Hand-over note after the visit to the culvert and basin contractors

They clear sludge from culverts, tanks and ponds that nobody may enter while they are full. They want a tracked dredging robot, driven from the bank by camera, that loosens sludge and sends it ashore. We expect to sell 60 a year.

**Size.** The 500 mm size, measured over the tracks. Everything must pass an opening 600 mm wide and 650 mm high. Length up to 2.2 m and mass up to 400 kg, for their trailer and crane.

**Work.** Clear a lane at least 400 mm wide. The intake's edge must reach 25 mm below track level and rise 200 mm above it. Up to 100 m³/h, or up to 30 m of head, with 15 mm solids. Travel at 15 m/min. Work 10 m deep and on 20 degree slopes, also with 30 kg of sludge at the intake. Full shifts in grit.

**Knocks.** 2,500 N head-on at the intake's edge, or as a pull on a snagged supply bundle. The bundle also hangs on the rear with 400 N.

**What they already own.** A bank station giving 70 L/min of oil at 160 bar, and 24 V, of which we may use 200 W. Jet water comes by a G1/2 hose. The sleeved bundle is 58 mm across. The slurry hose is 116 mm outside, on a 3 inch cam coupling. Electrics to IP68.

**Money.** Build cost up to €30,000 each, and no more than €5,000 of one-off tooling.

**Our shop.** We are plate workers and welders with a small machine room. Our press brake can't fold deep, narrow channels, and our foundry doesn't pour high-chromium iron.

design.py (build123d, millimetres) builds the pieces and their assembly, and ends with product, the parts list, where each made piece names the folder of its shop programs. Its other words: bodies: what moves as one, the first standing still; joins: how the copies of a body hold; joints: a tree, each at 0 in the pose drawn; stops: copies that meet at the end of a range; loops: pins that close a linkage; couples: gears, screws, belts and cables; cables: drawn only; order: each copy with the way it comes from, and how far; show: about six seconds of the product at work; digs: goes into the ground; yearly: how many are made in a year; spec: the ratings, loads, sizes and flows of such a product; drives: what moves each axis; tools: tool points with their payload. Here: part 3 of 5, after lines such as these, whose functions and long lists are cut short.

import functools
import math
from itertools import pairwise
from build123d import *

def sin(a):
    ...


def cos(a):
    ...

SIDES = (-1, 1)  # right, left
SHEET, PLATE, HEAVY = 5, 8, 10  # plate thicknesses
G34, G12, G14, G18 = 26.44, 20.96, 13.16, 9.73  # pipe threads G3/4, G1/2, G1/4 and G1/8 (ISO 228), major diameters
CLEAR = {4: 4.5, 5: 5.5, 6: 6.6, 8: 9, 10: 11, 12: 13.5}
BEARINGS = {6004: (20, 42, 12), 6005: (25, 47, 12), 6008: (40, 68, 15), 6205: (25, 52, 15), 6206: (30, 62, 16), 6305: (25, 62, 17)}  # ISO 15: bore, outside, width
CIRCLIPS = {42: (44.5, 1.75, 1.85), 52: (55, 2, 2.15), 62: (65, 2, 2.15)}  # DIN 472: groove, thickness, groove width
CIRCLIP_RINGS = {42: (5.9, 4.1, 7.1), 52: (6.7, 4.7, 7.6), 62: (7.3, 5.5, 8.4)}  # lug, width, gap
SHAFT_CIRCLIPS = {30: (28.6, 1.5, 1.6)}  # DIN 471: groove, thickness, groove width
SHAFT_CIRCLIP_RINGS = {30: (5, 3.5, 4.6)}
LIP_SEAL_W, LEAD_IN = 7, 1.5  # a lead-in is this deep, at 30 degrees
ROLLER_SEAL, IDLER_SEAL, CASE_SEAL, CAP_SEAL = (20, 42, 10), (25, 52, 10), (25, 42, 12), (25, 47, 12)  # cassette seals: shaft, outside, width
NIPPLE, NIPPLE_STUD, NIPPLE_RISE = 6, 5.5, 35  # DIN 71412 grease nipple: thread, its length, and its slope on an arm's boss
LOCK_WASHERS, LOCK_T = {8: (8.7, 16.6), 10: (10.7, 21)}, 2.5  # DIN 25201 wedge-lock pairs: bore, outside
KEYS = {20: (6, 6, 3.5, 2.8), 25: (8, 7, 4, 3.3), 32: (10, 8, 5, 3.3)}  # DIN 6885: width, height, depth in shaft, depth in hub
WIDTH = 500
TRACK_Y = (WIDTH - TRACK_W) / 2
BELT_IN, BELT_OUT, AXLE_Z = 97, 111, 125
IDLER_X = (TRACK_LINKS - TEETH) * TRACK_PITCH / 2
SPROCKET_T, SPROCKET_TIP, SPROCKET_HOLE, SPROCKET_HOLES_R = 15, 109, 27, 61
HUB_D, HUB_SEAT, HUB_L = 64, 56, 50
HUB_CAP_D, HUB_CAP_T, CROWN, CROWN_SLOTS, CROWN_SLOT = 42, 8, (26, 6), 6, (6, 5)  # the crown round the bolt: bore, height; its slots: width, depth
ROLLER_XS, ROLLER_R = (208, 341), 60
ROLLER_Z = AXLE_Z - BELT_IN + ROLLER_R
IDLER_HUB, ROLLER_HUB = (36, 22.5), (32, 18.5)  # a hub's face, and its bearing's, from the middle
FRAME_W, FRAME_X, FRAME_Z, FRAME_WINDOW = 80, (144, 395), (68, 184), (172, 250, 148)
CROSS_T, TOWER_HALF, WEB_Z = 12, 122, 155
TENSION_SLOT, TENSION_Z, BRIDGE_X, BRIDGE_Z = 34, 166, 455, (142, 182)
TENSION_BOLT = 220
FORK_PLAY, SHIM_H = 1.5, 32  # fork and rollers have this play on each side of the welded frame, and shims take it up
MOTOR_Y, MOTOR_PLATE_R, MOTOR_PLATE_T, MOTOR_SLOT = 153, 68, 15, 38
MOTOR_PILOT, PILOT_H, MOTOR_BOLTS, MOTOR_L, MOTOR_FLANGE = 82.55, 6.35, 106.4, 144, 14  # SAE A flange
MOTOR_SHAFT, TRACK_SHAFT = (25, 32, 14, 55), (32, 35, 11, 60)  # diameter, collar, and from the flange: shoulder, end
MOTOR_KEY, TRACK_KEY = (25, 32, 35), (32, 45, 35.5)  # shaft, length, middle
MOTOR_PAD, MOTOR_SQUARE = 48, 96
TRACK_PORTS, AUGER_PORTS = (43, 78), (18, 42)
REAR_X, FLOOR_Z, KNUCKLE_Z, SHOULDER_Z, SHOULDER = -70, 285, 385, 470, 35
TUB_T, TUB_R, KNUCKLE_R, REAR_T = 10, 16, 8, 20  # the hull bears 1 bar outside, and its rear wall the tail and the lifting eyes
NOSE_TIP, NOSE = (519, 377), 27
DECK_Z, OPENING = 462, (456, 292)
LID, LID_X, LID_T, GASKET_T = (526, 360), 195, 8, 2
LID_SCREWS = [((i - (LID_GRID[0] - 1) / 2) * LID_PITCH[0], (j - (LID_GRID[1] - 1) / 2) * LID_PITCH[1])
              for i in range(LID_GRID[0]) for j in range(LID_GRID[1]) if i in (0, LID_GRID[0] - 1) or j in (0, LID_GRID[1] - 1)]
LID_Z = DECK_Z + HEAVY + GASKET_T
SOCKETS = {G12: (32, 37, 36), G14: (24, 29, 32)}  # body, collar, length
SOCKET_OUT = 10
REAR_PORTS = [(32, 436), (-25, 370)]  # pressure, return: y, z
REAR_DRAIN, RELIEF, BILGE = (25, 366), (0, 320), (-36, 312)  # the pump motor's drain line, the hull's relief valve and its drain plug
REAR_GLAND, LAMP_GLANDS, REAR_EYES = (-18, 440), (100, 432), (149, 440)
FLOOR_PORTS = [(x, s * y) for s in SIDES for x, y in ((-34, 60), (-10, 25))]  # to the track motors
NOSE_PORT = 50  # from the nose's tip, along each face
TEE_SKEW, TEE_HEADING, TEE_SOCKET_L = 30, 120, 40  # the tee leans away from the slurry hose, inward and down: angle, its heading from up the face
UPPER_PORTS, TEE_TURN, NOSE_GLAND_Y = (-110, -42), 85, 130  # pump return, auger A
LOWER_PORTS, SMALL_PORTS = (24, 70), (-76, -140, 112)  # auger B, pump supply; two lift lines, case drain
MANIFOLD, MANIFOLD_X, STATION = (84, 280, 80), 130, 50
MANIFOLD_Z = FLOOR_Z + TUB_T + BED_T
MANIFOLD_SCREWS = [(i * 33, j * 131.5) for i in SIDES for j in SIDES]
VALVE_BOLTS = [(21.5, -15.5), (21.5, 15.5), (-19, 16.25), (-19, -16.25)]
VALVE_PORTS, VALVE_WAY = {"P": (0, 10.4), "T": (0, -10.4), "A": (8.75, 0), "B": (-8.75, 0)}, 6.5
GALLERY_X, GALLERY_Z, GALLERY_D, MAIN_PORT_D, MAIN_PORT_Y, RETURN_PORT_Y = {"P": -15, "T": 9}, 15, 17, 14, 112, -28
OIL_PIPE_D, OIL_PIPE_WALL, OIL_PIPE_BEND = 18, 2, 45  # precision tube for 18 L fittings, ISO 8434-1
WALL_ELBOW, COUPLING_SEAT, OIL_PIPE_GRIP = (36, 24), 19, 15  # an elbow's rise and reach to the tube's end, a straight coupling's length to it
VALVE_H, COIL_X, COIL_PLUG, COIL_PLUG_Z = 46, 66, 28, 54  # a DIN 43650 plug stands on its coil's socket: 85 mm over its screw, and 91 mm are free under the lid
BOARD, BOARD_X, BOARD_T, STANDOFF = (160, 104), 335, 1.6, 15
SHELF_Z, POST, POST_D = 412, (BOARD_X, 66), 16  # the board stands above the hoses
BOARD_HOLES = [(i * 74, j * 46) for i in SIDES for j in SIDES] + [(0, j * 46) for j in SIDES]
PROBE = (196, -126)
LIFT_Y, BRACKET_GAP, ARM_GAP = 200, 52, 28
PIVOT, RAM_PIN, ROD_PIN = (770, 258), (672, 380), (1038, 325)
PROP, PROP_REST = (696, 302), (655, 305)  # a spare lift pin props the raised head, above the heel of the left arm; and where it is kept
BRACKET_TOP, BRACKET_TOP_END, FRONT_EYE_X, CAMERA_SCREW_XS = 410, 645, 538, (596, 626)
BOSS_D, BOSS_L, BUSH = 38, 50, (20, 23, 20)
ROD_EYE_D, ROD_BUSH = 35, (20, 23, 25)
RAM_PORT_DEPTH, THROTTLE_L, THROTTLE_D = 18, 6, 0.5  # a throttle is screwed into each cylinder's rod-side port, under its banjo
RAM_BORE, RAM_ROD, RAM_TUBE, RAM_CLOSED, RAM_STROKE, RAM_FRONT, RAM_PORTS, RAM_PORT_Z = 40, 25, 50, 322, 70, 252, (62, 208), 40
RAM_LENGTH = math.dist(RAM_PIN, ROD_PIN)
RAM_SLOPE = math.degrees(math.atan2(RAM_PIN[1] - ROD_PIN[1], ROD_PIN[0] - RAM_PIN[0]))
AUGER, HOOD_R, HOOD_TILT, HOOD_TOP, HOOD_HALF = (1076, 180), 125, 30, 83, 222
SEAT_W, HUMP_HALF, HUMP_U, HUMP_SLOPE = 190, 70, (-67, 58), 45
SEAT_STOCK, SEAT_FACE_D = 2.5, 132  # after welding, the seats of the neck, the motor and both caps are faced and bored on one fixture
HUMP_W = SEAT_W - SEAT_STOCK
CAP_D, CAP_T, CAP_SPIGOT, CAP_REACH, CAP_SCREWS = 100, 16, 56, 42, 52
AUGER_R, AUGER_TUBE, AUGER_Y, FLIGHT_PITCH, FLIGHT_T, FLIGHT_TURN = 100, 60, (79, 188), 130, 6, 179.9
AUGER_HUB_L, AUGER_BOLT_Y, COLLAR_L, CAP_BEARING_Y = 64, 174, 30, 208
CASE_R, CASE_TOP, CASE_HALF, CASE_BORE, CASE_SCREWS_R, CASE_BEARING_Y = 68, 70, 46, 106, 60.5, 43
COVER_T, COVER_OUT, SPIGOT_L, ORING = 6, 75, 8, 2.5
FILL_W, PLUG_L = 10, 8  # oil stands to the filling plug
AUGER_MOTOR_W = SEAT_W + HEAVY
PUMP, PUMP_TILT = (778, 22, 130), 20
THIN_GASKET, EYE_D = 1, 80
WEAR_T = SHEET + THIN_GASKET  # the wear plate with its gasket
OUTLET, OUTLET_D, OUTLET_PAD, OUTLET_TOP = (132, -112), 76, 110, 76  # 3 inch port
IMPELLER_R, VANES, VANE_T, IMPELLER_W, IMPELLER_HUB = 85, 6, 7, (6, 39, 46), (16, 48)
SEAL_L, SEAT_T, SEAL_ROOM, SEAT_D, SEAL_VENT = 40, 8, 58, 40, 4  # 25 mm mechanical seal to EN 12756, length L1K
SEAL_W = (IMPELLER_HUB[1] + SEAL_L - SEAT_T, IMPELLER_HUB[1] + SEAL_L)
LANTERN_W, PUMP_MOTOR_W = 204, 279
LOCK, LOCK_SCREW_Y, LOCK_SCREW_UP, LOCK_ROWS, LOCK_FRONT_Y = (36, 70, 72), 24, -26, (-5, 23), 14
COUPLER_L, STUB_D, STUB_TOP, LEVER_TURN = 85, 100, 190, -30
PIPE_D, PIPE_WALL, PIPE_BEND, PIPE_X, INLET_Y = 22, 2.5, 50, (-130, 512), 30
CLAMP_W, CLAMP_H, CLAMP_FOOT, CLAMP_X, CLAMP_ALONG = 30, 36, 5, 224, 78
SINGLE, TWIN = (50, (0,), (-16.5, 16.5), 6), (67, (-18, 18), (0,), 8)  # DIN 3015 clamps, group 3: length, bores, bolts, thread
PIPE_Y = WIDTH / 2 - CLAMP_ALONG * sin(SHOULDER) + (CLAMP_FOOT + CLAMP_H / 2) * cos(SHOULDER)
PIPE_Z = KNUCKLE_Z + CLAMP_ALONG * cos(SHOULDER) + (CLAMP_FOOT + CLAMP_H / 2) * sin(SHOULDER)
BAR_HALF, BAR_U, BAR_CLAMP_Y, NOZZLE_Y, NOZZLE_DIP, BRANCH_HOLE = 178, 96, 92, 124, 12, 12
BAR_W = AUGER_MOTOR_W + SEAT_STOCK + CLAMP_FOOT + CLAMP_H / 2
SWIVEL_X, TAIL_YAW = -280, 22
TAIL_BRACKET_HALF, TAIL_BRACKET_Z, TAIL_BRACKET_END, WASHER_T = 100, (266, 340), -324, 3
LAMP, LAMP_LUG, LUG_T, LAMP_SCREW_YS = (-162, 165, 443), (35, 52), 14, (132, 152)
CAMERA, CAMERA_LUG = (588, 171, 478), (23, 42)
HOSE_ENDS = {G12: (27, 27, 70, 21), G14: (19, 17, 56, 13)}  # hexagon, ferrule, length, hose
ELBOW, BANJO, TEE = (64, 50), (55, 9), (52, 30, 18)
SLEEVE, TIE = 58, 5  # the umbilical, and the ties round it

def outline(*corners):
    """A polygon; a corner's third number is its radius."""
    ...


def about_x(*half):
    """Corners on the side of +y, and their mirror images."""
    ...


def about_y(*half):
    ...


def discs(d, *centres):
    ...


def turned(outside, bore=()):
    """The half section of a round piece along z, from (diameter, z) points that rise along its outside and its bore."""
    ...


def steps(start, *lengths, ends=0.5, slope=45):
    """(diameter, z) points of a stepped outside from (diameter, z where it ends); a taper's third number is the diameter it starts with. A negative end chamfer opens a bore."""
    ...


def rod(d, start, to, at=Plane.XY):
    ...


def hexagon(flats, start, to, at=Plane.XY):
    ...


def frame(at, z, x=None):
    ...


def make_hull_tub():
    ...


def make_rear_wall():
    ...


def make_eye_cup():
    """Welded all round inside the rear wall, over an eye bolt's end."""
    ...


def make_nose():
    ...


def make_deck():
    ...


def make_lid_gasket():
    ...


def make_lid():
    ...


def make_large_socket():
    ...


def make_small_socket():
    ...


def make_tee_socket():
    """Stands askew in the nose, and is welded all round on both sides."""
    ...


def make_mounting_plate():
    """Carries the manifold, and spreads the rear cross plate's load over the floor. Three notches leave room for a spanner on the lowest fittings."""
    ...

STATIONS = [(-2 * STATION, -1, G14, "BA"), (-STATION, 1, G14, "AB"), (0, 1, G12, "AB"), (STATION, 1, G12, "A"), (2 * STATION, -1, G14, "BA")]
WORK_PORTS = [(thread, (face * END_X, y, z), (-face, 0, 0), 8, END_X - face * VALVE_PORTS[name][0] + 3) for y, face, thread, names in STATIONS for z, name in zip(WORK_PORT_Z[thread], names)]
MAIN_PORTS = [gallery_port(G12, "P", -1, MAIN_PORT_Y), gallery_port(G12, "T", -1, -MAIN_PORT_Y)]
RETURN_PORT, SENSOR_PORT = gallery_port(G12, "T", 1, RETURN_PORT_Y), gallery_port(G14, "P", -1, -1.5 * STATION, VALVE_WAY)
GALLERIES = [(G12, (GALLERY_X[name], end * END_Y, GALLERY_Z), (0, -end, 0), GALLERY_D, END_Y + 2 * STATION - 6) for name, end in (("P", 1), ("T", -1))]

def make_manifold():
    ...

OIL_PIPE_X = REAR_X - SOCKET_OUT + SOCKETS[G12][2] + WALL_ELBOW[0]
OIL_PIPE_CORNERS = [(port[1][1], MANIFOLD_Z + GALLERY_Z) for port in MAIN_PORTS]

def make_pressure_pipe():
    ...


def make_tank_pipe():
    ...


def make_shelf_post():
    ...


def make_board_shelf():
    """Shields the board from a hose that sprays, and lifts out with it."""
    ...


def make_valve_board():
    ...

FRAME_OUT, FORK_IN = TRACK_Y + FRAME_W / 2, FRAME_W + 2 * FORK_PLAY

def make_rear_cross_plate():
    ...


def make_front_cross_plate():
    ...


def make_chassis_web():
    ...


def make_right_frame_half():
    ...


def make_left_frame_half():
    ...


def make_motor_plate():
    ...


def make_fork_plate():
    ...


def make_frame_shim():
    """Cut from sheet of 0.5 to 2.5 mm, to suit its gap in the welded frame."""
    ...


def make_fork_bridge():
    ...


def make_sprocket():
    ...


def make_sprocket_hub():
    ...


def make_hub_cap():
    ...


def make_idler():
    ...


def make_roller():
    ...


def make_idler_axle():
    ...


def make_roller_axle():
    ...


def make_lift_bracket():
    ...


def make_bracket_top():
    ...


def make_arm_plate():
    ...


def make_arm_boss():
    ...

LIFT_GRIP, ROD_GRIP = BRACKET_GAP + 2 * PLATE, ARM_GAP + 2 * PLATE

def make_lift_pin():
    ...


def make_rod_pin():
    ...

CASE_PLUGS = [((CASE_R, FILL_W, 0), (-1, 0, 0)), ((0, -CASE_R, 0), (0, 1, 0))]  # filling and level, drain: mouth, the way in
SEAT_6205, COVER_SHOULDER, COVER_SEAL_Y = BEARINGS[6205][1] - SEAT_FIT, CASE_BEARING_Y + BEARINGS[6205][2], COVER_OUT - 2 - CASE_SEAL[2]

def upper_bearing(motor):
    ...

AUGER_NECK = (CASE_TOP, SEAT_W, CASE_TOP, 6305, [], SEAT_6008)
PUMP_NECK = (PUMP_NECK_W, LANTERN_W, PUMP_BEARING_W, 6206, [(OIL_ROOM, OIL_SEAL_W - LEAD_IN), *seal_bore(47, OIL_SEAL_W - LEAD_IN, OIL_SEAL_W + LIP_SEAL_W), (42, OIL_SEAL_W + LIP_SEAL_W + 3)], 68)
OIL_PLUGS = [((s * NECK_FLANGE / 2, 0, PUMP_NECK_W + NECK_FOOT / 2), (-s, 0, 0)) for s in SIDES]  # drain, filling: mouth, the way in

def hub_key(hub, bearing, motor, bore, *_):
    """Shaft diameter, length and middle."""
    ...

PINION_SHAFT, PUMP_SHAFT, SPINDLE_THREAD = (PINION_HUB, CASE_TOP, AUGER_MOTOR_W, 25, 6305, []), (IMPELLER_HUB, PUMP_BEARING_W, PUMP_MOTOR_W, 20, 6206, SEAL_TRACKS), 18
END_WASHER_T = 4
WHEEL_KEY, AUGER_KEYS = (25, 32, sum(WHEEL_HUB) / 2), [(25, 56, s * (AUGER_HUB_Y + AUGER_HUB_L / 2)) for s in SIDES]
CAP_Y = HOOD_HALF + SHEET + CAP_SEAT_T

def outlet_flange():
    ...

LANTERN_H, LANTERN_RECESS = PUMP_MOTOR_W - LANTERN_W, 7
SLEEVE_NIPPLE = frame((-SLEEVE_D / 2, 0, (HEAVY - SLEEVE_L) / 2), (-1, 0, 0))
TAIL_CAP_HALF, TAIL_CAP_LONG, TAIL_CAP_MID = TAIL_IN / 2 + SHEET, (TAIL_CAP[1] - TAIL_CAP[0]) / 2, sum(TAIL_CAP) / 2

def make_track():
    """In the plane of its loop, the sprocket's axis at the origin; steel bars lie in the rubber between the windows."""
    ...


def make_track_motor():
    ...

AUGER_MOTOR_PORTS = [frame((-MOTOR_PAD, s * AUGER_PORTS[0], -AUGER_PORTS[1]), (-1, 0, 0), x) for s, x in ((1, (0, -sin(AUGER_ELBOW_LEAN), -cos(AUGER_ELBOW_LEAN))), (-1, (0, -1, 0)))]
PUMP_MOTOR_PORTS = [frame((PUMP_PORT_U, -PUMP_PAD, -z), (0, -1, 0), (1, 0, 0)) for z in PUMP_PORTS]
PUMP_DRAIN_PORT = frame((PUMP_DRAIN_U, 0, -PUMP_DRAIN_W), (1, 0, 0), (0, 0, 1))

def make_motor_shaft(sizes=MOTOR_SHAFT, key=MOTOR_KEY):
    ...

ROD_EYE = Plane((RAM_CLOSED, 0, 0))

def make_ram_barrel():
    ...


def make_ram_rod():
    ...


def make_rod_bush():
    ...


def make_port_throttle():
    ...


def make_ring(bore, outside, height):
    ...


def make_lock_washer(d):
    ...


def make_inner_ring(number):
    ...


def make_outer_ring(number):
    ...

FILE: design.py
@functools.cache
def make_bore_circlip(bore):
    (groove, thick, _), (lug, width, gap) = CIRCLIPS[bore], CIRCLIP_RINGS[bore]
    with BuildPart() as clip:
        with BuildSketch():
            Circle(groove / 2)
            add(discs(groove - 1.6 * width, (0, -0.2 * width)), mode=Mode.SUBTRACT)
            with Locations((0, -groove / 2)):
                Rectangle(gap + 10, 2 * lug)
                Rectangle(gap, groove, mode=Mode.SUBTRACT)
            Circle(groove / 2, mode=Mode.INTERSECT)
            add(discs(2.5, *about_y((gap / 2 + 2.5, lug - 2.5 - groove / 2))), mode=Mode.SUBTRACT)
        extrude(amount=thick)
    return clip.part


@functools.cache
def make_shaft_circlip(shaft):
    (groove, thick, _), (lug, width, gap) = SHAFT_CIRCLIPS[shaft], SHAFT_CIRCLIP_RINGS[shaft]
    inner, across = groove / 2, (gap + lug) / 2
    with BuildPart() as clip:
        with BuildSketch() as flat:
            add(discs(2 * inner + 1.6 * width, (0, 0.2 * width)))
            with Locations(*about_y((across, -0.6 * inner))):
                Rectangle(lug, inner + lug, align=(Align.CENTER, Align.MAX))
            Circle(inner + lug, mode=Mode.INTERSECT)
            Circle(inner, mode=Mode.SUBTRACT)
            Rectangle(gap, inner + 2 * lug, align=(Align.CENTER, Align.MAX), mode=Mode.SUBTRACT)
            fillet(flat.vertices(), 0.15 * width)
            add(discs(2, *about_y((across, -math.sqrt((inner + lug - 2) ** 2 - across**2)))), mode=Mode.SUBTRACT)
        extrude(amount=thick)
    return clip.part


@functools.cache
def make_lip_seal(shaft, outside, width=LIP_SEAL_W):
    """Its back lies on z = 0; the sprung lip looks to +z, at what it holds back."""
    case = [(0.93, 0), (1, 0.1), (1, 0.9), (0.93, 1), (0.76, 1), (0.72, 0.95), (0.72, 0.28)]
    lips = [(0.3, 0.28), (0.25, 0.42), (0.3, 0.56), (0.3, 0.76), (0.36, 0.8), (0.36, 0.88), (0.3, 0.95), (0.23, 0.95), (0, 0.72), (0.205, 0.28), (0.21, 0.18), (0, 0.1), (0, 0.04), (0.22, 0)]
    with BuildPart() as seal:
        with BuildSketch(Plane.XZ):
            add(outline(*[(shaft / 2 + a * (outside - shaft) / 2, b * width) for a, b in case], *[(shaft / 2 + a * width, b * width) for a, b in lips]))
            add(discs(0.14 * width, (shaft / 2 + 0.34 * width, 0.66 * width)))  # garter spring
        revolve(axis=Axis.Z)
    return seal.part


SEAL_STEEL, FLINGER_BACK = 1, 0.5  # a cassette seal's sleeve: its thickness, and how far its flinger lies inside the case


@functools.cache
def make_cassette_seal(shaft, outside, width):
    """The outer half, with three lips on the sleeve and one on its flinger. The mud is at +z."""
    track, rim, flinger = shaft / 2 + SEAL_STEEL, outside / 2, width - FLINGER_BACK - SEAL_STEEL
    lips = [corner for z in (flinger - 2, flinger / 2, 2) for corner in ((track + 2, z), (track, z + 0.5), (track, z), (track + 2, z - 1.2))]
    with BuildPart() as seal:
        with BuildSketch(Plane.XZ):
            add(outline((track + 2, 0), (rim - 0.5, 0), (rim, 1), (rim, width - 1), (rim - 0.5, width), (rim - 2, width), (rim - 2, flinger - 2),
                        (rim - 4, flinger - 2), (rim - 3, flinger), (rim - 3.5, flinger), (rim - 5.5, flinger - 2), *lips))
        revolve(axis=Axis.Z)
    return seal.part


@functools.cache
def make_seal_sleeve(shaft, outside, width):
    """The inner half of a cassette seal. It grips the shaft, and the lips run on it; its flinger makes a labyrinth with the case."""
    face = width - FLINGER_BACK
    with BuildPart() as sleeve:
        revolve(turned(steps(0, (shaft + 2 * SEAL_STEEL, face - SEAL_STEEL), (outside - 5, face), ends=0.2), steps(0, (shaft - 0.06, face), ends=-0.3)), Axis.Z)
    return sleeve.part


@functools.cache
def make_o_ring(bore, cord=ORING):
    with BuildPart() as seal:
        Torus((bore + cord) / 2, cord / 2)
    return seal.part


def make_seal_seat():
    """Its rubber cup is drawn as it is before it is pressed in."""
    return make_ring(26, SEAT_D + 0.4, SEAT_T)


def make_seal_head():
    height = SEAL_W[0] - IMPELLER_HUB[1]
    with BuildPart() as bellows:
        revolve(turned(steps(0, (43, 4), (39, height - 9), (43, height - 3), (33, height)), [(24.6, 0), (24.6, height - 5), (27, height - 5), (27, height)]), Axis.Z)
    return bellows.part


@functools.cache
def make_key(shaft, length):
    with BuildPart() as key:
        with BuildSketch():
            SlotOverall(length, KEYS[shaft][0])
        extrude(amount=KEYS[shaft][1])
        chamfer(key.faces().filter_by(Plane.XY).edges(), 0.3)
    return key.part


COUPLER_FLANGE = 12


def make_hose_coupler():
    """3 inch cam coupler on a square flange, with its two levers."""
    with BuildPart() as coupler:
        extrude(outlet_flange(), amount=COUPLER_FLANGE)
        revolve(turned([(88, 0), (88, 24), (102, 32), (102, COUPLER_L - 10), (110, COUPLER_L - 8), (110, COUPLER_L)]), Axis.Z)
        levers = Plane.XZ.rotated((0, 0, LEVER_TURN))
        with BuildSketch(levers):
            for s in SIDES:
                add(outline(*[(s * x, z, *r) for x, z, *r in [(48, 48), (58, 48), (96, 22, 3), (101, 29, 3), (70, 56), (66, 76, 6), (48, 76)]]))
        extrude(amount=6, both=True)
        add([rod(10, -9, 9, levers.shift_origin(levers.from_local_coords((s * 96, 27)))) for s in SIDES])
        add([rod(OUTLET_D, 0, COUPLER_L), rod(92, 38, COUPLER_L)], mode=Mode.SUBTRACT)
    return coupler.part

def make_hose_tail():
    """3 inch cam adapter with a tail for 100 mm hose."""
    top = STUB_TOP
    with BuildPart() as tail:
        revolve(turned([(89, 38), (91.8, 40), (91.8, 58), (86, 62), (86, 68), (91.8, 72), (91.8, COUPLER_L + 1), (108, COUPLER_L + 1), (108, COUPLER_L + 8), (97, COUPLER_L + 10),
                        (97, top - 62), (STUB_D + 1, top - 60), (97, top - 42), (97, top - 32), (STUB_D + 1, top - 30), (STUB_D, top - 2), (STUB_D - 2, top)],
                       [(OUTLET_D, 38), (OUTLET_D, COUPLER_L), (90, COUPLER_L + 16), (90, top)]), Axis.Z)
    return tail.part


def make_lock_valve():
    """Stands on its back, z out. Each row of ports has an inlet on the right, and outlets to the right cylinder in front and to the left one on the left."""
    deep, wide, high = LOCK
    with BuildPart() as valve:
        Box(high, wide, deep, align=(Align.CENTER, Align.CENTER, Align.MIN))
        add([rod(CLEAR[6], 0, deep, Plane((LOCK_SCREW_UP, s * LOCK_SCREW_Y, 0))) for s in SIDES], mode=Mode.SUBTRACT)
        add([rod(G14, -12, 0, Plane(port)) for port in LOCK_VALVE_PORTS], mode=Mode.SUBTRACT)
    return valve.part


LOCK_VALVE_PORTS = [*[frame((x, LOCK[1] / 2, LOCK[0] / 2), (0, 1, 0)) for x in LOCK_ROWS], *[frame((x, -LOCK_FRONT_Y, LOCK[0]), (0, 0, 1), (sin(30), cos(30), 0)) for x in LOCK_ROWS],
                    *[frame((x, -LOCK[1] / 2, LOCK[0] / 2), (0, -1, 0), (-sin(dip), 0, cos(dip))) for x, dip in zip(LOCK_ROWS, (90, 10))]]


@functools.cache
def make_solenoid_valve(coils):
    middle = Plane((0, 0, VALVE_H / 2 + 1), z_dir=(1, 0, 0))
    with BuildPart() as valve:
        Box(72, 46, VALVE_H, align=(Align.CENTER, Align.CENTER, Align.MIN))
        for s in coils:
            add([rod(44, *sorted((s * 36, s * 92)), middle), rod(28, *sorted((s * 92, s * 104)), middle)])
            with Locations((s * COIL_X, 0, COIL_PLUG_Z)):
                Box(COIL_PLUG + 2, COIL_PLUG + 2, 16, align=(Align.CENTER, Align.CENTER, Align.MAX))  # socket and gasket
                Box(COIL_PLUG, COIL_PLUG, COIL_PLUG, align=(Align.CENTER, Align.CENTER, Align.MIN))
                Cylinder(3, COIL_PLUG + 3, align=(Align.CENTER, Align.CENTER, Align.MIN))  # the plug's screw
        add([rod(CLEAR[5], 0, VALVE_H, Plane((x, y, 0))) for x, y in VALVE_BOLTS] + [rod(9.5, VALVE_H - 4, VALVE_H, Plane((x, y, 0))) for x, y in VALVE_BOLTS], mode=Mode.SUBTRACT)
        add([rod(VALVE_WAY, 0, 24, Plane((x, y, 0))) for x, y in VALVE_PORTS.values()], mode=Mode.SUBTRACT)
    return valve.part


STUD = 11


def nut_and_stud(thread):
    """An adapter in the port, and the hose's swivel nut on it."""
    flats = HOSE_ENDS[thread][0]
    with BuildPart() as stud:
        add([rod(thread, -STUD, 0), hexagon(flats, 0, flats / 3), rod(thread - 1, 0, 14), hexagon(flats, 12, 26)])
    return stud.part


def ferrule(thread, tip, at=Plane.XY):
    _, d, _, hose = HOSE_ENDS[thread]
    long = 1.5 * d
    return Solid.revolve((Plane.XZ * outline((0, tip - long), (d / 2 - 2, tip - long), (d / 2, tip - long + 2), (d / 2, tip - 1), (hose / 2 + 0.5, tip), (0, tip))).face(), 360, Axis.Z).moved(at.location)


@functools.cache
def make_hose_end(thread):
    flats, _, length, hose = HOSE_ENDS[thread]
    with BuildPart() as end:
        add([nut_and_stud(thread), rod(0.6 * flats, 0, length - 2), ferrule(thread, length)])
        add(rod(hose / 2, -STUD, length), mode=Mode.SUBTRACT)
    return end.part


def elbow_tube(d, start):
    with BuildPart() as tube:
        with BuildLine(Plane.XZ) as path:
            FilletPolyline((0, start), (0, ELBOW[1]), (ELBOW[0], ELBOW[1]), radius=20)
        with BuildSketch(Plane.XY.offset(start)):
            Circle(d / 2)
        sweep(path=path.line)
    return tube.part


ELBOW_TIP = Plane((0, 0, ELBOW[1]), z_dir=(1, 0, 0))


@functools.cache
def make_hose_elbow():
    with BuildPart() as end:
        add([nut_and_stud(G12), elbow_tube(16, 0), ferrule(G12, ELBOW[0], ELBOW_TIP)])
        add(elbow_tube(10.5, -STUD), mode=Mode.SUBTRACT)
    return end.part


@functools.cache
def make_banjo():
    tail = Plane((0, 0, BANJO[1]), z_dir=(1, 0, 0))
    with BuildPart() as banjo:
        revolve(turned([(G14, -STUD), (G14, 0), (20, 0), (24, 4), (24, 2 * BANJO[1] - 4), (20, 2 * BANJO[1])]), Axis.Z)
        add([hexagon(19, 2 * BANJO[1], 2 * BANJO[1] + 8), rod(10, 0, BANJO[0], tail), rod(14, 18, 24, tail), ferrule(G14, BANJO[0], tail)])
        add([rod(7, -STUD, 13), rod(6, 0, BANJO[0], tail)], mode=Mode.SUBTRACT)
    return banjo.part


TEE_PORTS = [frame((0, 0, TEE[0]), (0, 0, 1)), frame((TEE[2] + 8, 0, TEE[1]), (1, 0, 0), (0, 0, 1))]


def make_tee():
    with BuildPart() as tee:
        add([rod(G12, -STUD, 0), hexagon(27, 0, 9), rod(26, 0, TEE[0]), rod(26, -TEE[2] - 8, 0, Plane(TEE_PORTS[1]))])
        add([rod(11, -STUD, TEE[0]), rod(11, -TEE[2] - 8, 0, Plane(TEE_PORTS[1])), *[rod(G12, -STUD - 1, 0, Plane(port)) for port in TEE_PORTS]], mode=Mode.SUBTRACT)
    return tee.part


def oil_pipe_nut(at):
    """A cutting-ring nut, with the tube's end at its plane."""
    return hexagon(32, -2, OIL_PIPE_GRIP, at) - rod(OIL_PIPE_D, 0, OIL_PIPE_GRIP, at)


@functools.cache
def make_pipe_coupling():
    with BuildPart() as coupling:
        add([rod(G12, -STUD, 0), hexagon(27, 0, 9), rod(24, 0, COUPLING_SEAT), oil_pipe_nut(Plane.XY.offset(COUPLING_SEAT))])
        add(rod(MAIN_PORT_D, -STUD, COUPLING_SEAT), mode=Mode.SUBTRACT)
    return coupling.part


@functools.cache
def make_pipe_elbow():
    rise, reach = WALL_ELBOW
    arm = Plane((0, 0, rise), z_dir=(1, 0, 0))
    with BuildPart() as elbow:
        add([rod(G12, -STUD, 0), hexagon(27, 0, 9), rod(24, 0, rise + 12), rod(22, 0, reach, arm), oil_pipe_nut(arm.offset(reach))])
        add([rod(MAIN_PORT_D, -STUD, rise + 8), rod(MAIN_PORT_D - 1, 0, reach, arm)], mode=Mode.SUBTRACT)
    return elbow.part


PIPE_GRIP = 12


def pipe_nut():
    """A cutting-ring nut for 22 mm tube, whose end lies at z = 0."""
    with BuildPart() as nut:
        add([hexagon(30, -PIPE_GRIP, 6), rod(20, 0, 12)])
        add(rod(PIPE_D, -PIPE_GRIP, 0), mode=Mode.SUBTRACT)
    return nut.part


WATER_END = 62


@functools.cache
def make_water_hose_end():
    with BuildPart() as end:
        add([pipe_nut(), rod(17, 0, WATER_END - 2), hexagon(22, 10, 17), ferrule(G12, WATER_END)])
        add(rod(11, 0, WATER_END), mode=Mode.SUBTRACT)
    return end.part


@functools.cache
def make_water_hose_elbow():
    with BuildPart() as end:
        add([pipe_nut(), elbow_tube(16, 0), rod(16, ELBOW[0] - 1, ELBOW[0] + 10, ELBOW_TIP), ferrule(G12, ELBOW[0] + 24, ELBOW_TIP)])
        add([elbow_tube(10.5, 0), rod(10.5, ELBOW[0] - 1, ELBOW[0] + 24, ELBOW_TIP)], mode=Mode.SUBTRACT)
    return end.part


def make_pressure_sensor():
    with BuildPart() as sensor:
        add([rod(G14, -STUD, 0), hexagon(19, 0, 8), rod(19, 8, 42), rod(12, 42, 54)])
    return sensor.part


@functools.cache
def make_port_plug(thread):
    with BuildPart() as plug:
        add([rod(thread, -STUD, 0), rod(round(thread) + 5, 0, 4)])
        add(hexagon(round(thread / 2.1), -3, 4), mode=Mode.SUBTRACT)
    return plug.part


@functools.cache
def make_oil_plug():
    with BuildPart() as plug:
        add(rod(G18, -PLUG_L, 0))
        add(hexagon(5, -4, 0), mode=Mode.SUBTRACT)
    return plug.part


def make_relief_valve():
    with BuildPart() as valve:
        add([rod(G34, -16, 0), hexagon(32, 0, 12), rod(30, 12, 38)])
        add([rod(19, -16, 6), rod(19, 26, 38)], mode=Mode.SUBTRACT)
    return valve.part


def make_leak_probe():
    with BuildPart() as probe:
        add([rod(4, -6, 0), hexagon(14, 0, 5), rod(12, 5, 24)])
    return probe.part


GLANDS = {16: (20, 22, 7), 20: (24, 26, 12)}  # hexagon, height, cable


@functools.cache
def make_gland(thread):
    flats, height, cable = GLANDS[thread]
    with BuildPart() as gland:
        add([rod(thread, -7, 0), hexagon(flats, 0, 5), hexagon(flats, 9, height - 5)])
        revolve(turned([(flats - 3, 0), (flats - 3, height - 3), (flats - 8, height)]), Axis.Z)
        add(rod(cable, -7, height), mode=Mode.SUBTRACT)
    return gland.part


def lamp_lug(z, reach):
    """Under a lamp that shines along z, on -y, tapped M8 across."""
    with BuildPart() as lug:
        with BuildSketch(Plane.YZ):
            add(outline((-20, z - 10), (-reach - 9, z - 10, 8), (-reach - 9, z + 10, 8), (-20, z + 10)))
            add(discs(8, (-reach, z)), mode=Mode.SUBTRACT)
        extrude(amount=LUG_T / 2, both=True)
    return lug.part


LAMP_GLASS, CAMERA_GLASS, GLASS_T = (84, 68), (46, 92), 5


@functools.cache
def make_lamp():
    with BuildPart() as lamp:
        revolve(turned([(20, -12), (20, 0), (62, 0), (66, 2), (66, 6), (63, 6), (63, 7), (65, 7), (66, 26), (72, 30), (92, 62), (96, 66), (116, 66), (116, 72), (112, 75)],
                       [(7, -12), (7, 4), (56, 4), (60, 28), (78, 60), (78, LAMP_GLASS[1]), *[(LAMP_GLASS[0], z) for z in (LAMP_GLASS[1], 75)]]), Axis.Z)
        add(lamp_lug(*LAMP_LUG) - rod(60, 4, 60))
        with PolarLocations(53, 6, 30):
            add([rod(6, 74, 78), hexagon(7, 62, 66)])  # the bezel's screws and nuts
    return lamp.part


def make_camera():
    with BuildPart() as camera:
        revolve(turned([(18, -12), (18, 0), (52, 0), (56, 3), (56, 82), (64, 84), (64, 98), (60, 100)], [(7, -12), (7, 4), (40, 4), (40, CAMERA_GLASS[1]), *[(CAMERA_GLASS[0], z) for z in (CAMERA_GLASS[1], 100)]]), Axis.Z)
        add(lamp_lug(*CAMERA_LUG))
    return camera.part


@functools.cache
def make_glass(d):
    with BuildPart() as glass:
        add(rod(d, 0, GLASS_T))
    return glass.part


@functools.cache
def make_eye_bolt():
    with BuildPart() as bolt:
        revolve(turned([(10, -17), (10, 0), (25, 0), (25, 3.6), (6, 8)]), Axis.Z)
        with Locations(Location((0, 0, 22.5), (90, 0, 0))):
            Torus(17.5, 5)
    return bolt.part


@functools.cache
def make_clamp_foot(kind):
    length, _, bolts, d = kind
    with BuildPart() as foot:
        Box(length + 3, CLAMP_W, CLAMP_FOOT, align=(Align.CENTER, Align.CENTER, Align.MIN))
        add([rod(d + 4, 0, CLAMP_FOOT + 8, Plane((x, 0, 0))) for x in bolts])
        add([rod(d, 0, CLAMP_FOOT + 8, Plane((x, 0, 0))) for x in bolts], mode=Mode.SUBTRACT)
    return foot.part


@functools.cache
def make_clamp_jaw(kind):
    length, bores, bolts, d = kind
    with BuildPart() as jaw:
        Box(length, CLAMP_W, CLAMP_H / 2 - 0.4, align=(Align.CENTER, Align.CENTER, Align.MIN))
        add([rod(PIPE_D, -20, 20, Plane((x, 0, CLAMP_H / 2), z_dir=(0, 1, 0))) for x in bores], mode=Mode.SUBTRACT)
        add([rod(size, 0, deep, Plane((x, 0, 0))) for x in bolts for size, deep in ((CLEAR[d], 20), (d + 4.4, 8.5))], mode=Mode.SUBTRACT)
    return jaw.part


@functools.cache
def make_clamp_cover(kind):
    length, _, bolts, d = kind
    with BuildPart() as cover:
        with BuildSketch():
            RectangleRounded(length, CLAMP_W, 2)
            add(discs(CLEAR[d], *[(x, 0) for x in bolts]), mode=Mode.SUBTRACT)
        extrude(amount=3)
        if kind == TWIN:
            with BuildSketch(Plane.XY.offset(3)), Locations(*about_x((0, CLAMP_W / 2 - 2))):
                SlotOverall(length - 6, 3)
            extrude(amount=1.5)  # ribs
    return cover.part


@functools.cache
def make_standoff():
    with BuildPart() as post:
        revolve(turned([(3.2, -8), (4, -7.6), (4, -1), (3.1, -1), (3.1, 0), *steps(0, (8.3, STANDOFF))]), Axis.Z)
        add(Rot(0, 0, 30) * hexagon(7, -8, STANDOFF), mode=Mode.INTERSECT)
        add(rod(4, STANDOFF - 8, STANDOFF), mode=Mode.SUBTRACT)
    return post.part


HEXAGONS = {5: (8, 3.5, 4.7), 6: (10, 4, 5.2), 8: (13, 5.3, 6.8), 10: (16, 6.4, 8.4), 12: (18, 7.5, 10.8), 16: (24, 10, 14.8)}  # across flats, bolt head, nut
SOCKET_HEADS = {4: (7, 3), 5: (8.5, 4), 6: (10, 5), 8: (13, 6), 10: (16, 8), 12: (18, 10)}  # head, key


@functools.cache
def make_cap_screw(d, length):
    head, key = SOCKET_HEADS[d]
    with BuildPart() as screw:
        revolve(turned(steps(-length, (d, 0), (head, d))), Axis.Z)
        add(hexagon(key, 0.45 * d, d), mode=Mode.SUBTRACT)
    return screw.part


@functools.cache
def make_button_screw(d, length):
    head, height, key = {6: (10.5, 3.3, 4), 8: (14, 4.4, 5)}[d]
    with BuildPart() as screw:
        revolve(turned([(d - 1, -length), (d, 0.5 - length), (d, 0), *[(a * head, b * height) for a, b in ((1, 0), (1, 0.16), (0.9, 0.41), (0.7, 0.75), (0.43, 1))]]), Axis.Z)
        add(hexagon(key, height / 3, height), mode=Mode.SUBTRACT)
    return screw.part


@functools.cache
def make_hex_bolt(d, length):
    flats, head, _ = HEXAGONS[d]
    with BuildPart() as bolt:
        revolve(turned([(d - 1, -length), (d, 0.5 - length), (d, 0), (1.2 * flats, 0), (1.2 * flats, head - 0.1 * flats), (0.95 * flats, head)]), Axis.Z)
        add(hexagon(flats, -length, head), mode=Mode.INTERSECT)
    return bolt.part


@functools.cache
def make_nut(d, locking=True):
    flats, _, height = HEXAGONS[d]
    with BuildPart() as nut:
        add(hexagon(flats, 0, height))
        if locking:
            revolve(turned([(0.94 * flats, height), (0.8 * flats, height + 0.3 * d)]), Axis.Z)
        add(rod(d, 0, 2 * height), mode=Mode.SUBTRACT)
    return nut.part


# ---------------------------------------------------------------- places

X, Y, Z = Vector(1, 0, 0), Vector(0, 1, 0), Vector(0, 0, 1)
OVER = Rot(180, 0, 0)


def at_y(middle, t):
    """For a plate that is drawn in x and z."""
    return Plane.XZ.offset(-middle - t / 2).location


def at_x(x):
    """For a plate that is drawn in y and z."""
    return Plane.YZ.offset(x).location


def outboard(s, x, y, z):
    return frame((x, s * y, z), s * Y, Z)


def up(z):
    return Pos(0, 0, z)


def both_ways(places, z):
    return [place * turn * up(z) for place in places for turn in (Rot(), OVER)]


def keyed(shaft, _, z):
    return frame((shaft / 2 - KEYS[shaft][2], 0, z), X, Z)


def on_nose(y, upper):
    """On the outside of the nose; x points up its face."""
    s = 1 if upper else -1
    return frame((NOSE_TIP[0] - NOSE_PORT * sin(NOSE), y, NOSE_TIP[1] + s * NOSE_PORT * cos(NOSE)), (cos(NOSE), 0, s * sin(NOSE)), (-s * sin(NOSE), 0, cos(NOSE)))


def on_rear(y, z):
    return frame((REAR_X, y, z), -X, Z)


def inside(socket, thread):
    return socket * up(SOCKET_OUT - SOCKETS[thread][2]) * OVER


HOOD = Pos(AUGER[0], 0, AUGER[1]) * Rot(0, -HOOD_TILT, 0)
PUMP_AT = Pos(*PUMP) * Rot(0, -PUMP_TILT, 0)
TAIL = Pos(SWIVEL_X, 0, 0) * Rot(0, 0, 180 + TAIL_YAW)
MANIFOLD_AT, BOARD_AT = Pos(MANIFOLD_X, 0, MANIFOLD_Z), Pos(BOARD_X, 0, SHELF_Z + SHEET + STANDOFF)
TRACK_MOTORS = [outboard(s, 0, MOTOR_Y, AXLE_Z) for s in SIDES]
IDLERS = [outboard(s, IDLER_X, TRACK_Y, AXLE_Z) for s in SIDES]
ROLLERS = [outboard(s, x, TRACK_Y, ROLLER_Z) for s in SIDES for x in ROLLER_XS]
RAMS = [Pos(RAM_PIN[0], s * LIFT_Y, RAM_PIN[1]) * Rot(0, RAM_SLOPE, 0) for s in SIDES]
RODS = [place * Pos(RAM_LENGTH - RAM_CLOSED, 0, 0) for place in RAMS]
PIVOTS = [outboard(s, PIVOT[0], LIFT_Y, PIVOT[1]) for s in SIDES]
BOSSES = [frame(place.position, s * Y, (cos(NIPPLE_RISE), 0, sin(NIPPLE_RISE))) for place, s in zip(PIVOTS, SIDES)]
LIFT_PINS = [*PIVOTS, *[outboard(s, RAM_PIN[0], LIFT_Y, RAM_PIN[1]) for s in SIDES]]
ROD_PINS = [outboard(s, ROD_PIN[0], LIFT_Y, ROD_PIN[1]) for s in SIDES]
PROP_PINS = [outboard(1, PROP_REST[0], LIFT_Y, PROP_REST[1])]
NIPPLES = [*[place * frame((BOSS_D / 2, 0, 0), X) for place in BOSSES], *[place * up(BOSS_D / 2) for place in RAMS], *[place * ROD_EYE.location * up(ROD_EYE_D / 2) for place in RODS],
           Pos(SWIVEL_X, 0, TAIL_BRACKET_Z[0]) * SLEEVE_NIPPLE]
THROTTLES = [place * Pos(RAM_PORTS[1], 0, RAM_PORT_Z - RAM_PORT_DEPTH + THROTTLE_L) for place in RAMS]
AUGER_HALVES = [HOOD * frame((0, 0, 0), s * Y, Z) for s in SIDES]
COVERS = [HOOD * frame((0, 0, 0), s * Y, X) for s in SIDES]
CAPS = [outboard(s, AUGER[0], CAP_Y, AUGER[1]) for s in SIDES]
PINION = HOOD * Rot(0, 0, 90)
AUGER_MOTOR, PUMP_MOTOR = HOOD * up(AUGER_MOTOR_W) * OVER, PUMP_AT * up(PUMP_MOTOR_W) * OVER
HEAD_MOTOR_SHAFTS = [PINION * up(AUGER_MOTOR_W) * OVER, PUMP_MOTOR]
SPINDLES, NECKS = [(PINION, PINION_SHAFT), (PUMP_AT, PUMP_SHAFT)], [(HOOD, AUGER_NECK), (PUMP_AT, PUMP_NECK)]
BEARINGS_6205 = [*both_ways(IDLERS, IDLER_HUB[1] - BEARINGS[6205][2]), *[half * up(CASE_BEARING_Y) for half in AUGER_HALVES]]
BEARING_6305, BEARING_6206 = (place * up(sizes[1]) for place, sizes in SPINDLES)
BEARINGS_6008 = [place * up(upper_bearing(sizes[2])) for place, sizes in SPINDLES]
BEARINGS_6004 = both_ways(ROLLERS, ROLLER_HUB[1] - BEARINGS[6004][2])
BEARINGS_6005 = [half * up(CAP_BEARING_Y) for half in AUGER_HALVES]
IDLER_SEALS, ROLLER_SEALS = both_ways(IDLERS, IDLER_HUB[0] - LEAD_IN - IDLER_SEAL[2]), both_ways(ROLLERS, ROLLER_HUB[0] - LEAD_IN - ROLLER_SEAL[2])
CASE_SEALS, CAP_SEALS = [place * up(COVER_SEAL_Y) for place in COVERS], [place * up(LEAD_IN + CAP_SEAL[2] - CAP_REACH) * OVER for place in CAPS]
OUTLET_AT = PUMP_AT * Pos(*OUTLET, WEAR_T + OUTLET_TOP + THIN_GASKET)
MANIFOLD_BOLTS = [MANIFOLD_AT * Pos(x, y, MANIFOLD[2]) for x, y in MANIFOLD_SCREWS]
HUB_BOLTS = [place * up(TRACK_SHAFT[2] + HUB_L + HUB_CAP_T) for place in TRACK_MOTORS]
END_BOLTS = [place * up(sizes[0][0] - END_WASHER_T) * OVER for place, sizes in SPINDLES]
IDLER_BOLTS, ROLLER_BOLTS = (both_ways(places, FORK_IN / 2 + PLATE) for places in (IDLERS, ROLLERS))
LOCK_AT = PUMP_AT * frame((MOTOR_SQUARE / 2, 0, LANTERN_W + LANTERN_H / 2), X, Z)
FLANGES = [HOOD * up(SEAT_W), PUMP_AT * up(LANTERN_W), HOOD * up(AUGER_MOTOR_W), PUMP_AT * up(PUMP_MOTOR_W)]  # faces with an O-ring
OIL_PLUGS_AT = [place * frame(at, -Vector(way)) for place, plugs in ((COVERS[0], CASE_PLUGS), (PUMP_AT, OIL_PLUGS)) for at, way in plugs]
GRIP_AT = TAIL * Pos(TAIL_CAP_MID, 0, 0)
LAMPS = [frame((LAMP[0], s * LAMP[1], LAMP[2]), -X, -Y) for s in SIDES]
CAMERA_AT = frame(CAMERA, X, Y)
BAR = HOOD * frame((BAR_U, 0, BAR_W), Y, X) * Rot(0, 0, HOOD_TILT + NOZZLE_DIP)
PIPE_CLAMPS = [frame((CLAMP_X, s * (WIDTH / 2 - CLAMP_ALONG * sin(SHOULDER)), KNUCKLE_Z + CLAMP_ALONG * cos(SHOULDER)), (0, s * cos(SHOULDER), sin(SHOULDER)), (0, -s * sin(SHOULDER), cos(SHOULDER))) for s in SIDES]
BAR_CLAMPS = [HOOD * Pos(BAR_U - TWIN[1][1], s * BAR_CLAMP_Y, AUGER_MOTOR_W + SEAT_STOCK) for s in SIDES]
JAWS = up(CLAMP_FOOT), up(CLAMP_FOOT + CLAMP_H) * OVER
VALVES = [MANIFOLD_AT * Pos(0, y, MANIFOLD[2]) for y, *_ in STATIONS]
SLOPES = [HOOD * frame((0, s * HUMP_HALF, HUMP_W), (0, sin(HUMP_SLOPE), s * cos(HUMP_SLOPE)), X) * up(-SHEET * (s > 0)) for s in SIDES]
FLIGHT_START = 360 * (AUGER_BOLT_Y - AUGER_Y[0] - FLIGHT_T / 2) / FLIGHT_PITCH

LARGE_SOCKETS = [*[on_rear(*p) for p in REAR_PORTS], on_nose(UPPER_PORTS[1], True), *[on_nose(y, False) for y in LOWER_PORTS]]
SMALL_SOCKETS = [*[frame((x, y, FLOOR_Z), -Z, X) for x, y in FLOOR_PORTS], *[on_nose(y, False) for y in SMALL_PORTS], on_rear(*REAR_DRAIN)]
GLANDS_M16 = [*[on_rear(s * LAMP_GLANDS[0], LAMP_GLANDS[1]) for s in SIDES], on_nose(NOSE_GLAND_Y, True)]
TEE_SOCKET = on_nose(UPPER_PORTS[0], True) * up(-SHEET / 2) * Rot(0, 0, -TEE_HEADING) * Rot(0, TEE_SKEW, 0)
TEE_AT = TEE_SOCKET * up(TEE_SOCKET_L / 2) * Rot(0, 0, TEE_TURN)


def manifold_port(port):
    way = Vector(port[2])
    return MANIFOLD_AT * frame(port[1], -way, -X if way.Y else Z)


def outside(socket):
    return socket * up(SOCKET_OUT)


def facing(place, way):
    """The same place, with its x toward the way."""
    return frame(place.position, Plane(place).z_dir, way)


PIPE_WAYS = [Vector(0, y - corner[0], z - corner[1]).normalized() for corner, (y, z) in zip(OIL_PIPE_CORNERS, REAR_PORTS)]
OIL_PIPES = [frame((OIL_PIPE_X, *corner), X, way) for corner, way in zip(OIL_PIPE_CORNERS, PIPE_WAYS)]
PIPE_ELBOWS = [facing(inside(socket, G12), -way) for socket, way in zip(LARGE_SOCKETS, PIPE_WAYS)]
TRACK_SIDES = [s * Y for s in SIDES for _ in TRACK_PORTS]

# Hose ends, in the order of their copies.
LARGE_ENDS = [TEE_SOCKET * up(-TEE_SOCKET_L / 2) * OVER,  # 1: pump return, inside the nose
              *map(outside, LARGE_SOCKETS), TEE_AT * TEE_PORTS[0]]  # 2-3: pressure and return at the rear; 4-7: auger A and B, pump supply and return on the nose
ELBOWS = [TEE_AT * TEE_PORTS[1] * Rot(0, 0, -20), *[PUMP_MOTOR * port for port in PUMP_MOTOR_PORTS], *[AUGER_MOTOR * port for port in AUGER_MOTOR_PORTS],  # 1: make-up line; 2-6: on the head
          *[facing(manifold_port(port), s * Y) for port, s in zip([port for port in (RETURN_PORT, *WORK_PORTS) if port[0] == G12], (-1, -1, 1, 1))],  # 7-10: pump return, auger A and B, pump supply
          *[facing(inside(socket, G12), s * Y) * Rot(0, 0, turn) for socket, s, turn in zip(LARGE_SOCKETS[2:], (-1, 1, 1), (30, 40, 40))]]  # 11-13: inside the nose
SMALL_ENDS = [*[inside(socket, G14) for socket in SMALL_SOCKETS[4:7]], *map(outside, SMALL_SOCKETS[4:]),  # 1-3, 4-6: lift lines and case drain through the nose; 7: case drain at the rear
              *[LOCK_AT * port for port in LOCK_VALVE_PORTS[:2]]]  # 8-9
BANJOS = [*[facing(manifold_port(port), side) for port, side in zip([port for port in WORK_PORTS if port[1][0] < 0], TRACK_SIDES)],  # 1-4: track valves
          *[facing(inside(socket, G14), side) for socket, side in zip(SMALL_SOCKETS, TRACK_SIDES)], *map(outside, SMALL_SOCKETS[:4]),  # 5-8, 9-12: through the floor
          *[frame((0, s * (MOTOR_Y - port), AXLE_Z + MOTOR_PAD), Z, X) for s in SIDES for port in TRACK_PORTS],  # 13-16: track motors
          *[ram * Pos(x, 0, RAM_PORT_Z) * Rot(0, 0, turn) for ram, turns in zip(RAMS, ((152, 152), (-15, -90))) for x, turn in zip(RAM_PORTS, turns)],  # 17-20
          facing(inside(SMALL_SOCKETS[7], G14), (0, cos(20), sin(20))), PUMP_MOTOR * PUMP_DRAIN_PORT,  # 21-22: case drain
          *[LOCK_AT * port for port in LOCK_VALVE_PORTS[2:]],  # 23-26
          *[facing(manifold_port(port), -Y) for port in WORK_PORTS if port[0] == G14 and port[1][0] > 0]]  # 27-28: lift valve
WATER_ENDS = [frame((PIPE_X[1], s * PIPE_Y, PIPE_Z), X) for s in SIDES]
WATER_ELBOWS = [frame((BAR * up(s * BAR_HALF)).position, s * Y, (-cos(40), 0, -sin(40))) for s in SIDES]

# The umbilical, from the tail's end down to the floor and along it.
UMBILICAL = [(-688, -163, 268), (-600, -160, 184), (-434, -188, 90), *[(x, y, SLEEVE / 2 + TIE) for x, y in ((-232, -275), (-22, -387), (200, -468), (423, -509), (672, -522), (901, -499), (1140, -468))]]
TIES = [frame(UMBILICAL[k], Vector(UMBILICAL[ahead]) - Vector(UMBILICAL[k - 1])) for k, ahead in ((2, 3), (6, 7), (9, 9))]

if __name__ == "__main__":
    assembly = Compound(children=[
        up(FLOOR_Z) * make_hull_tub(),  # Hull tub-1
        at_x(REAR_X) * make_rear_wall(),  # Rear wall-1
        *[frame((REAR_X + REAR_T, s * REAR_EYES[0], REAR_EYES[1]), X) * make_eye_cup() for s in SIDES],  # Eye cup
        frame((NOSE_TIP[0], 0, NOSE_TIP[1]), (-cos(NOSE), 0, -sin(NOSE)), (sin(NOSE), 0, -cos(NOSE))) * make_nose(),  # Nose-1
        Pos(LID_X, 0, DECK_Z) * make_deck(),  # Deck-1
        Pos(LID_X, 0, DECK_Z + HEAVY) * make_lid_gasket(),  # Lid gasket-1
        Pos(LID_X, 0, LID_Z) * make_lid(),  # Lid-1
        *[Pos(LID_X + x, y, LID_Z + LID_T) * make_ring(8.4, 16, 1.6) for x, y in LID_SCREWS],  # Sealing washer
        *[Pos(LID_X + x, y, LID_Z + LID_T + 1.6) * make_button_screw(8, 20) for x, y in LID_SCREWS],  # Lid screw
        *[place * make_large_socket() for place in LARGE_SOCKETS],  # Large socket
        TEE_SOCKET * make_tee_socket(),  # Tee socket-1
        *[place * make_small_socket() for place in SMALL_SOCKETS],  # Small socket
        *[place * make_gland(16) for place in GLANDS_M16],  # Lamp gland
        on_rear(*REAR_GLAND) * make_gland(20),  # Umbilical gland-1
        on_rear(*RELIEF) * make_relief_valve(),  # Relief valve-1
        on_rear(*BILGE) * make_port_plug(G14),  # Drain plug-1
        *[place * make_eye_bolt() for place in [*[on_rear(s * REAR_EYES[0], REAR_EYES[1]) for s in SIDES], *[Pos(FRONT_EYE_X, s * LIFT_Y, BRACKET_TOP) for s in SIDES]]],  # Eye bolt

        up(FLOOR_Z + TUB_T) * make_mounting_plate(),  # Mounting plate-1
        MANIFOLD_AT * make_manifold(),  # Manifold-1
        *[place * up(LOCK_T) * make_cap_screw(8, 90) for place in MANIFOLD_BOLTS],  # Manifold screw
        *[VALVES[k] * make_solenoid_valve(SIDES) for k in (0, 4)],  # Track valve
        VALVES[1] * make_solenoid_valve(SIDES),  # Lift valve-1
        VALVES[2] * make_solenoid_valve(SIDES),  # Auger valve-1
        VALVES[3] * make_solenoid_valve((-1,)),  # Pump valve-1
        *[place * Pos(x, y, VALVE_H - 4) * make_cap_screw(5, 50) for place in VALVES for x, y in VALVE_BOLTS],  # Valve screw
        manifold_port(SENSOR_PORT) * make_pressure_sensor(),  # Pressure sensor-1

        *[manifold_port(port) * make_port_plug(G12) for port in GALLERIES],  # Port plug
        *[facing(manifold_port(port), Y) * make_pipe_coupling() for port in MAIN_PORTS],  # Pipe coupling
        *[place * make_pipe_elbow() for place in PIPE_ELBOWS],  # Pipe elbow
        OIL_PIPES[0] * make_pressure_pipe(),  # Pressure pipe-1
        OIL_PIPES[1] * make_tank_pipe(),  # Tank pipe-1
        *[Pos(POST[0], s * POST[1], 0) * make_shelf_post() for s in SIDES],  # Shelf post
        Pos(BOARD_X, 0, SHELF_Z) * make_board_shelf(),  # Board shelf-1
        *[Pos(POST[0], s * POST[1], SHELF_Z + SHEET) * make_cap_screw(6, 16) for s in SIDES],  # Shelf screw
        Pos(*PROBE, MANIFOLD_Z) * make_leak_probe(),  # Leak probe-1
        *[BOARD_AT * Pos(x, y, -STANDOFF) * make_standoff() for x, y in BOARD_HOLES],  # Standoff
        BOARD_AT * make_valve_board(),  # Valve board-1
        *[BOARD_AT * Pos(x, y, BOARD_T) * make_cap_screw(4, 8) for x, y in BOARD_HOLES],  # Board screw
        *[place * make_hose_end(G12) for place in LARGE_ENDS],  # Large hose end
        *[place * make_hose_elbow() for place in ELBOWS],  # Hose elbow
        *[place * make_hose_end(G14) for place in SMALL_ENDS],  # Small hose end
        *[place * make_banjo() for place in BANJOS],  # Banjo
        TEE_AT * make_tee(),  # Tee-1

        at_x(FRAME_X[0] - CROSS_T) * make_rear_cross_plate(),  # Rear cross plate-1
        at_x(FRAME_X[1]) * make_front_cross_plate(),  # Front cross plate-1
        *[Pos(sum(FRAME_X) / 2, 0, (FLOOR_Z + WEB_Z) / 2) * at_y(s * (TOWER_HALF - 14), PLATE) * make_chassis_web() for s in SIDES],  # Chassis web
        *[Pos(0, s * TRACK_Y, FRAME_Z[1]) * OVER * make_right_frame_half() for s in SIDES],  # Right frame half
        *[Pos(0, s * TRACK_Y, FRAME_Z[1]) * OVER * make_left_frame_half() for s in SIDES],  # Left frame half
        *[up(AXLE_Z) * at_y(s * (MOTOR_Y + MOTOR_PLATE_T / 2), MOTOR_PLATE_T) * make_motor_plate() for s in SIDES],  # Motor plate
        *[place * make_track_motor() for place in TRACK_MOTORS],  # Track motor
        *[place * make_motor_shaft(TRACK_SHAFT, TRACK_KEY) for place in TRACK_MOTORS],  # Track motor shaft
        *[place * keyed(*TRACK_KEY) * make_key(*TRACK_KEY[:2]) for place in TRACK_MOTORS],  # Track key
        *[place * Pos(s * MOTOR_BOLTS / 2, 0, MOTOR_PLATE_T) * make_cap_screw(12, 45) for place in TRACK_MOTORS for s in SIDES],  # Track motor screw
        *[place * Pos(s * MOTOR_BOLTS / 2, 0, -MOTOR_FLANGE) * OVER * make_nut(12) for place in TRACK_MOTORS for s in SIDES],  # Track motor nut
        *[place * up(TRACK_SHAFT[2]) * make_sprocket_hub() for place in TRACK_MOTORS],  # Sprocket hub
        *[frame((0, s * (TRACK_Y - SPROCKET_T / 2), AXLE_Z), s * Y, -X) * make_sprocket() for s in SIDES],  # Sprocket
        *[place * up(TRACK_SHAFT[2] + HUB_L) * make_hub_cap() for place in TRACK_MOTORS],  # Hub cap
        *[place * make_lock_washer(8) for place in [*HUB_BOLTS, *END_BOLTS, *MANIFOLD_BOLTS]],  # Small lock washer
        *[place * up(LOCK_T) * make_hex_bolt(8, 25) for place in HUB_BOLTS],  # Hub bolt
        *[at_y(s * TRACK_Y + k * (FORK_IN + PLATE) / 2, PLATE) * make_fork_plate() for s in SIDES for k in (s, -s)],  # Fork plate
        *[Pos(0, s * TRACK_Y, sum(BRIDGE_Z) / 2) * at_x(BRIDGE_X) * make_fork_bridge() for s in SIDES],  # Fork bridge
        *[at_y(s * TRACK_Y + k * (face - FORK_PLAY / 2), FORK_PLAY) * make_frame_shim() for s in SIDES for face in (FRAME_W / 2 - SHEET, FORK_IN / 2) for k in (s, -s)],  # Frame shim
        *[frame((BRIDGE_X - TENSION_BOLT, s * TRACK_Y, TENSION_Z), -X, Y) * make_hex_bolt(12, TENSION_BOLT) for s in SIDES],  # Tension bolt
        *[frame((FRAME_X[1] + CROSS_T, s * TRACK_Y, TENSION_Z), X) * make_nut(12, False) for s in SIDES],  # Tension nut
        *[place * make_idler() for place in IDLERS],  # Idler
        *[place * make_idler_axle() for place in IDLERS],  # Idler axle
        *[place * make_roller() for place in ROLLERS],  # Roller
        *[place * make_roller_axle() for place in ROLLERS],  # Roller axle
        *[place * make_cassette_seal(*IDLER_SEAL) for place in IDLER_SEALS],  # Idler seal
        *[place * make_seal_sleeve(*IDLER_SEAL) for place in IDLER_SEALS],  # Idler seal sleeve
        *[place * make_cassette_seal(*ROLLER_SEAL) for place in ROLLER_SEALS],  # Roller seal
        *[place * make_seal_sleeve(*ROLLER_SEAL) for place in ROLLER_SEALS],  # Roller seal sleeve
        *[place * make_lock_washer(10) for place in [*IDLER_BOLTS, *ROLLER_BOLTS]],  # Large lock washer
        *[place * up(LOCK_T) * make_hex_bolt(10, 25) for place in IDLER_BOLTS],  # Idler bolt
        *[place * up(LOCK_T) * make_hex_bolt(10, 35) for place in ROLLER_BOLTS],  # Roller bolt
        *[up(AXLE_Z) * Plane.XZ.offset(-s * TRACK_Y).location * make_track() for s in SIDES],  # Track

        *[place * make_inner_ring(6205) for place in BEARINGS_6205],  # Inner ring 6205
        *[place * make_outer_ring(6205) for place in BEARINGS_6205],  # Outer ring 6205
        *[place * make_inner_ring(6004) for place in BEARINGS_6004],  # Inner ring 6004
        *[place * make_outer_ring(6004) for place in BEARINGS_6004],  # Outer ring 6004
        *[place * make_inner_ring(6005) for place in BEARINGS_6005],  # Inner ring 6005
        *[place * make_outer_ring(6005) for place in BEARINGS_6005],  # Outer ring 6005
        BEARING_6305 * make_inner_ring(6305),  # Inner ring 6305-1
        BEARING_6305 * make_outer_ring(6305),  # Outer ring 6305-1
        BEARING_6206 * make_inner_ring(6206),  # Inner ring 6206-1
        BEARING_6206 * make_outer_ring(6206),  # Outer ring 6206-1
        *[place * make_inner_ring(6008) for place in BEARINGS_6008],  # Inner ring 6008
        *[place * make_outer_ring(6008) for place in BEARINGS_6008],  # Outer ring 6008
        *[place * up(BEARINGS[number][2]) * make_bore_circlip(62) for place, number in ((BEARING_6305, 6305), (BEARING_6206, 6206))],  # Circlip 62
        *[place * make_bore_circlip(52) for place in both_ways(IDLERS, IDLER_HUB[1])],  # Circlip 52
        *[place * make_bore_circlip(42) for place in both_ways(ROLLERS, ROLLER_HUB[1])],  # Circlip 42
        *[place * make_key(*MOTOR_KEY[:2]) for place in [*[shaft * keyed(*MOTOR_KEY) for shaft in HEAD_MOTOR_SHAFTS], AUGER_HALVES[1] * keyed(*WHEEL_KEY)]],  # Long key
        PINION * keyed(*hub_key(*PINION_SHAFT)) * make_key(25, 25),  # Short key-1
        PUMP_AT * keyed(*hub_key(*PUMP_SHAFT)) * make_key(20, 25),  # Impeller key-1
        *[AUGER_HALVES[1] * keyed(*key) * make_key(*key[:2]) for key in AUGER_KEYS],  # Auger key

        *[at_y(s * LIFT_Y + k * (BRACKET_GAP + PLATE) / 2, PLATE) * make_lift_bracket() for s in SIDES for k in (s, -s)],  # Lift bracket
        *[Pos(0, s * LIFT_Y, BRACKET_TOP - HEAVY) * make_bracket_top() for s in SIDES],  # Bracket top
        *[at_y(s * LIFT_Y + k * (ARM_GAP + PLATE) / 2, PLATE) * make_arm_plate() for s in SIDES for k in (s, -s)],  # Arm plate
        *[place * make_arm_boss() for place in BOSSES],  # Arm boss
        *[place * make_ring(*BUSH) for place in both_ways(LIFT_PINS, BOSS_L / 2 - BUSH[2] - 1)],  # Bush
        *[place * up(LIFT_GRIP / 2) * make_lift_pin() for place in [*LIFT_PINS, *PROP_PINS]],  # Lift pin
        *[place * up(ROD_GRIP / 2) * make_rod_pin() for place in ROD_PINS],  # Rod pin
        *[place * OVER * up(grip / 2) * make_ring(17, 30, 3) for places, grip in ((LIFT_PINS, LIFT_GRIP), (ROD_PINS, ROD_GRIP), (PROP_PINS, LIFT_GRIP)) for place in places],  # Pin washer
        *[place * OVER * up(grip / 2 + 3) * make_nut(16) for places, grip in ((LIFT_PINS, LIFT_GRIP), (ROD_PINS, ROD_GRIP), (PROP_PINS, LIFT_GRIP)) for place in places],  # Pin nut
        *[place * make_ram_barrel() for place in RAMS],  # Cylinder barrel
        *[place * make_ram_rod() for place in RODS],  # Cylinder rod
        *[place * frame((RAM_CLOSED, -ROD_BUSH[2] / 2, 0), Y, Z) * make_rod_bush() for place in RODS],  # Rod bush
        *[place * make_port_throttle() for place in THROTTLES],  # Port throttle
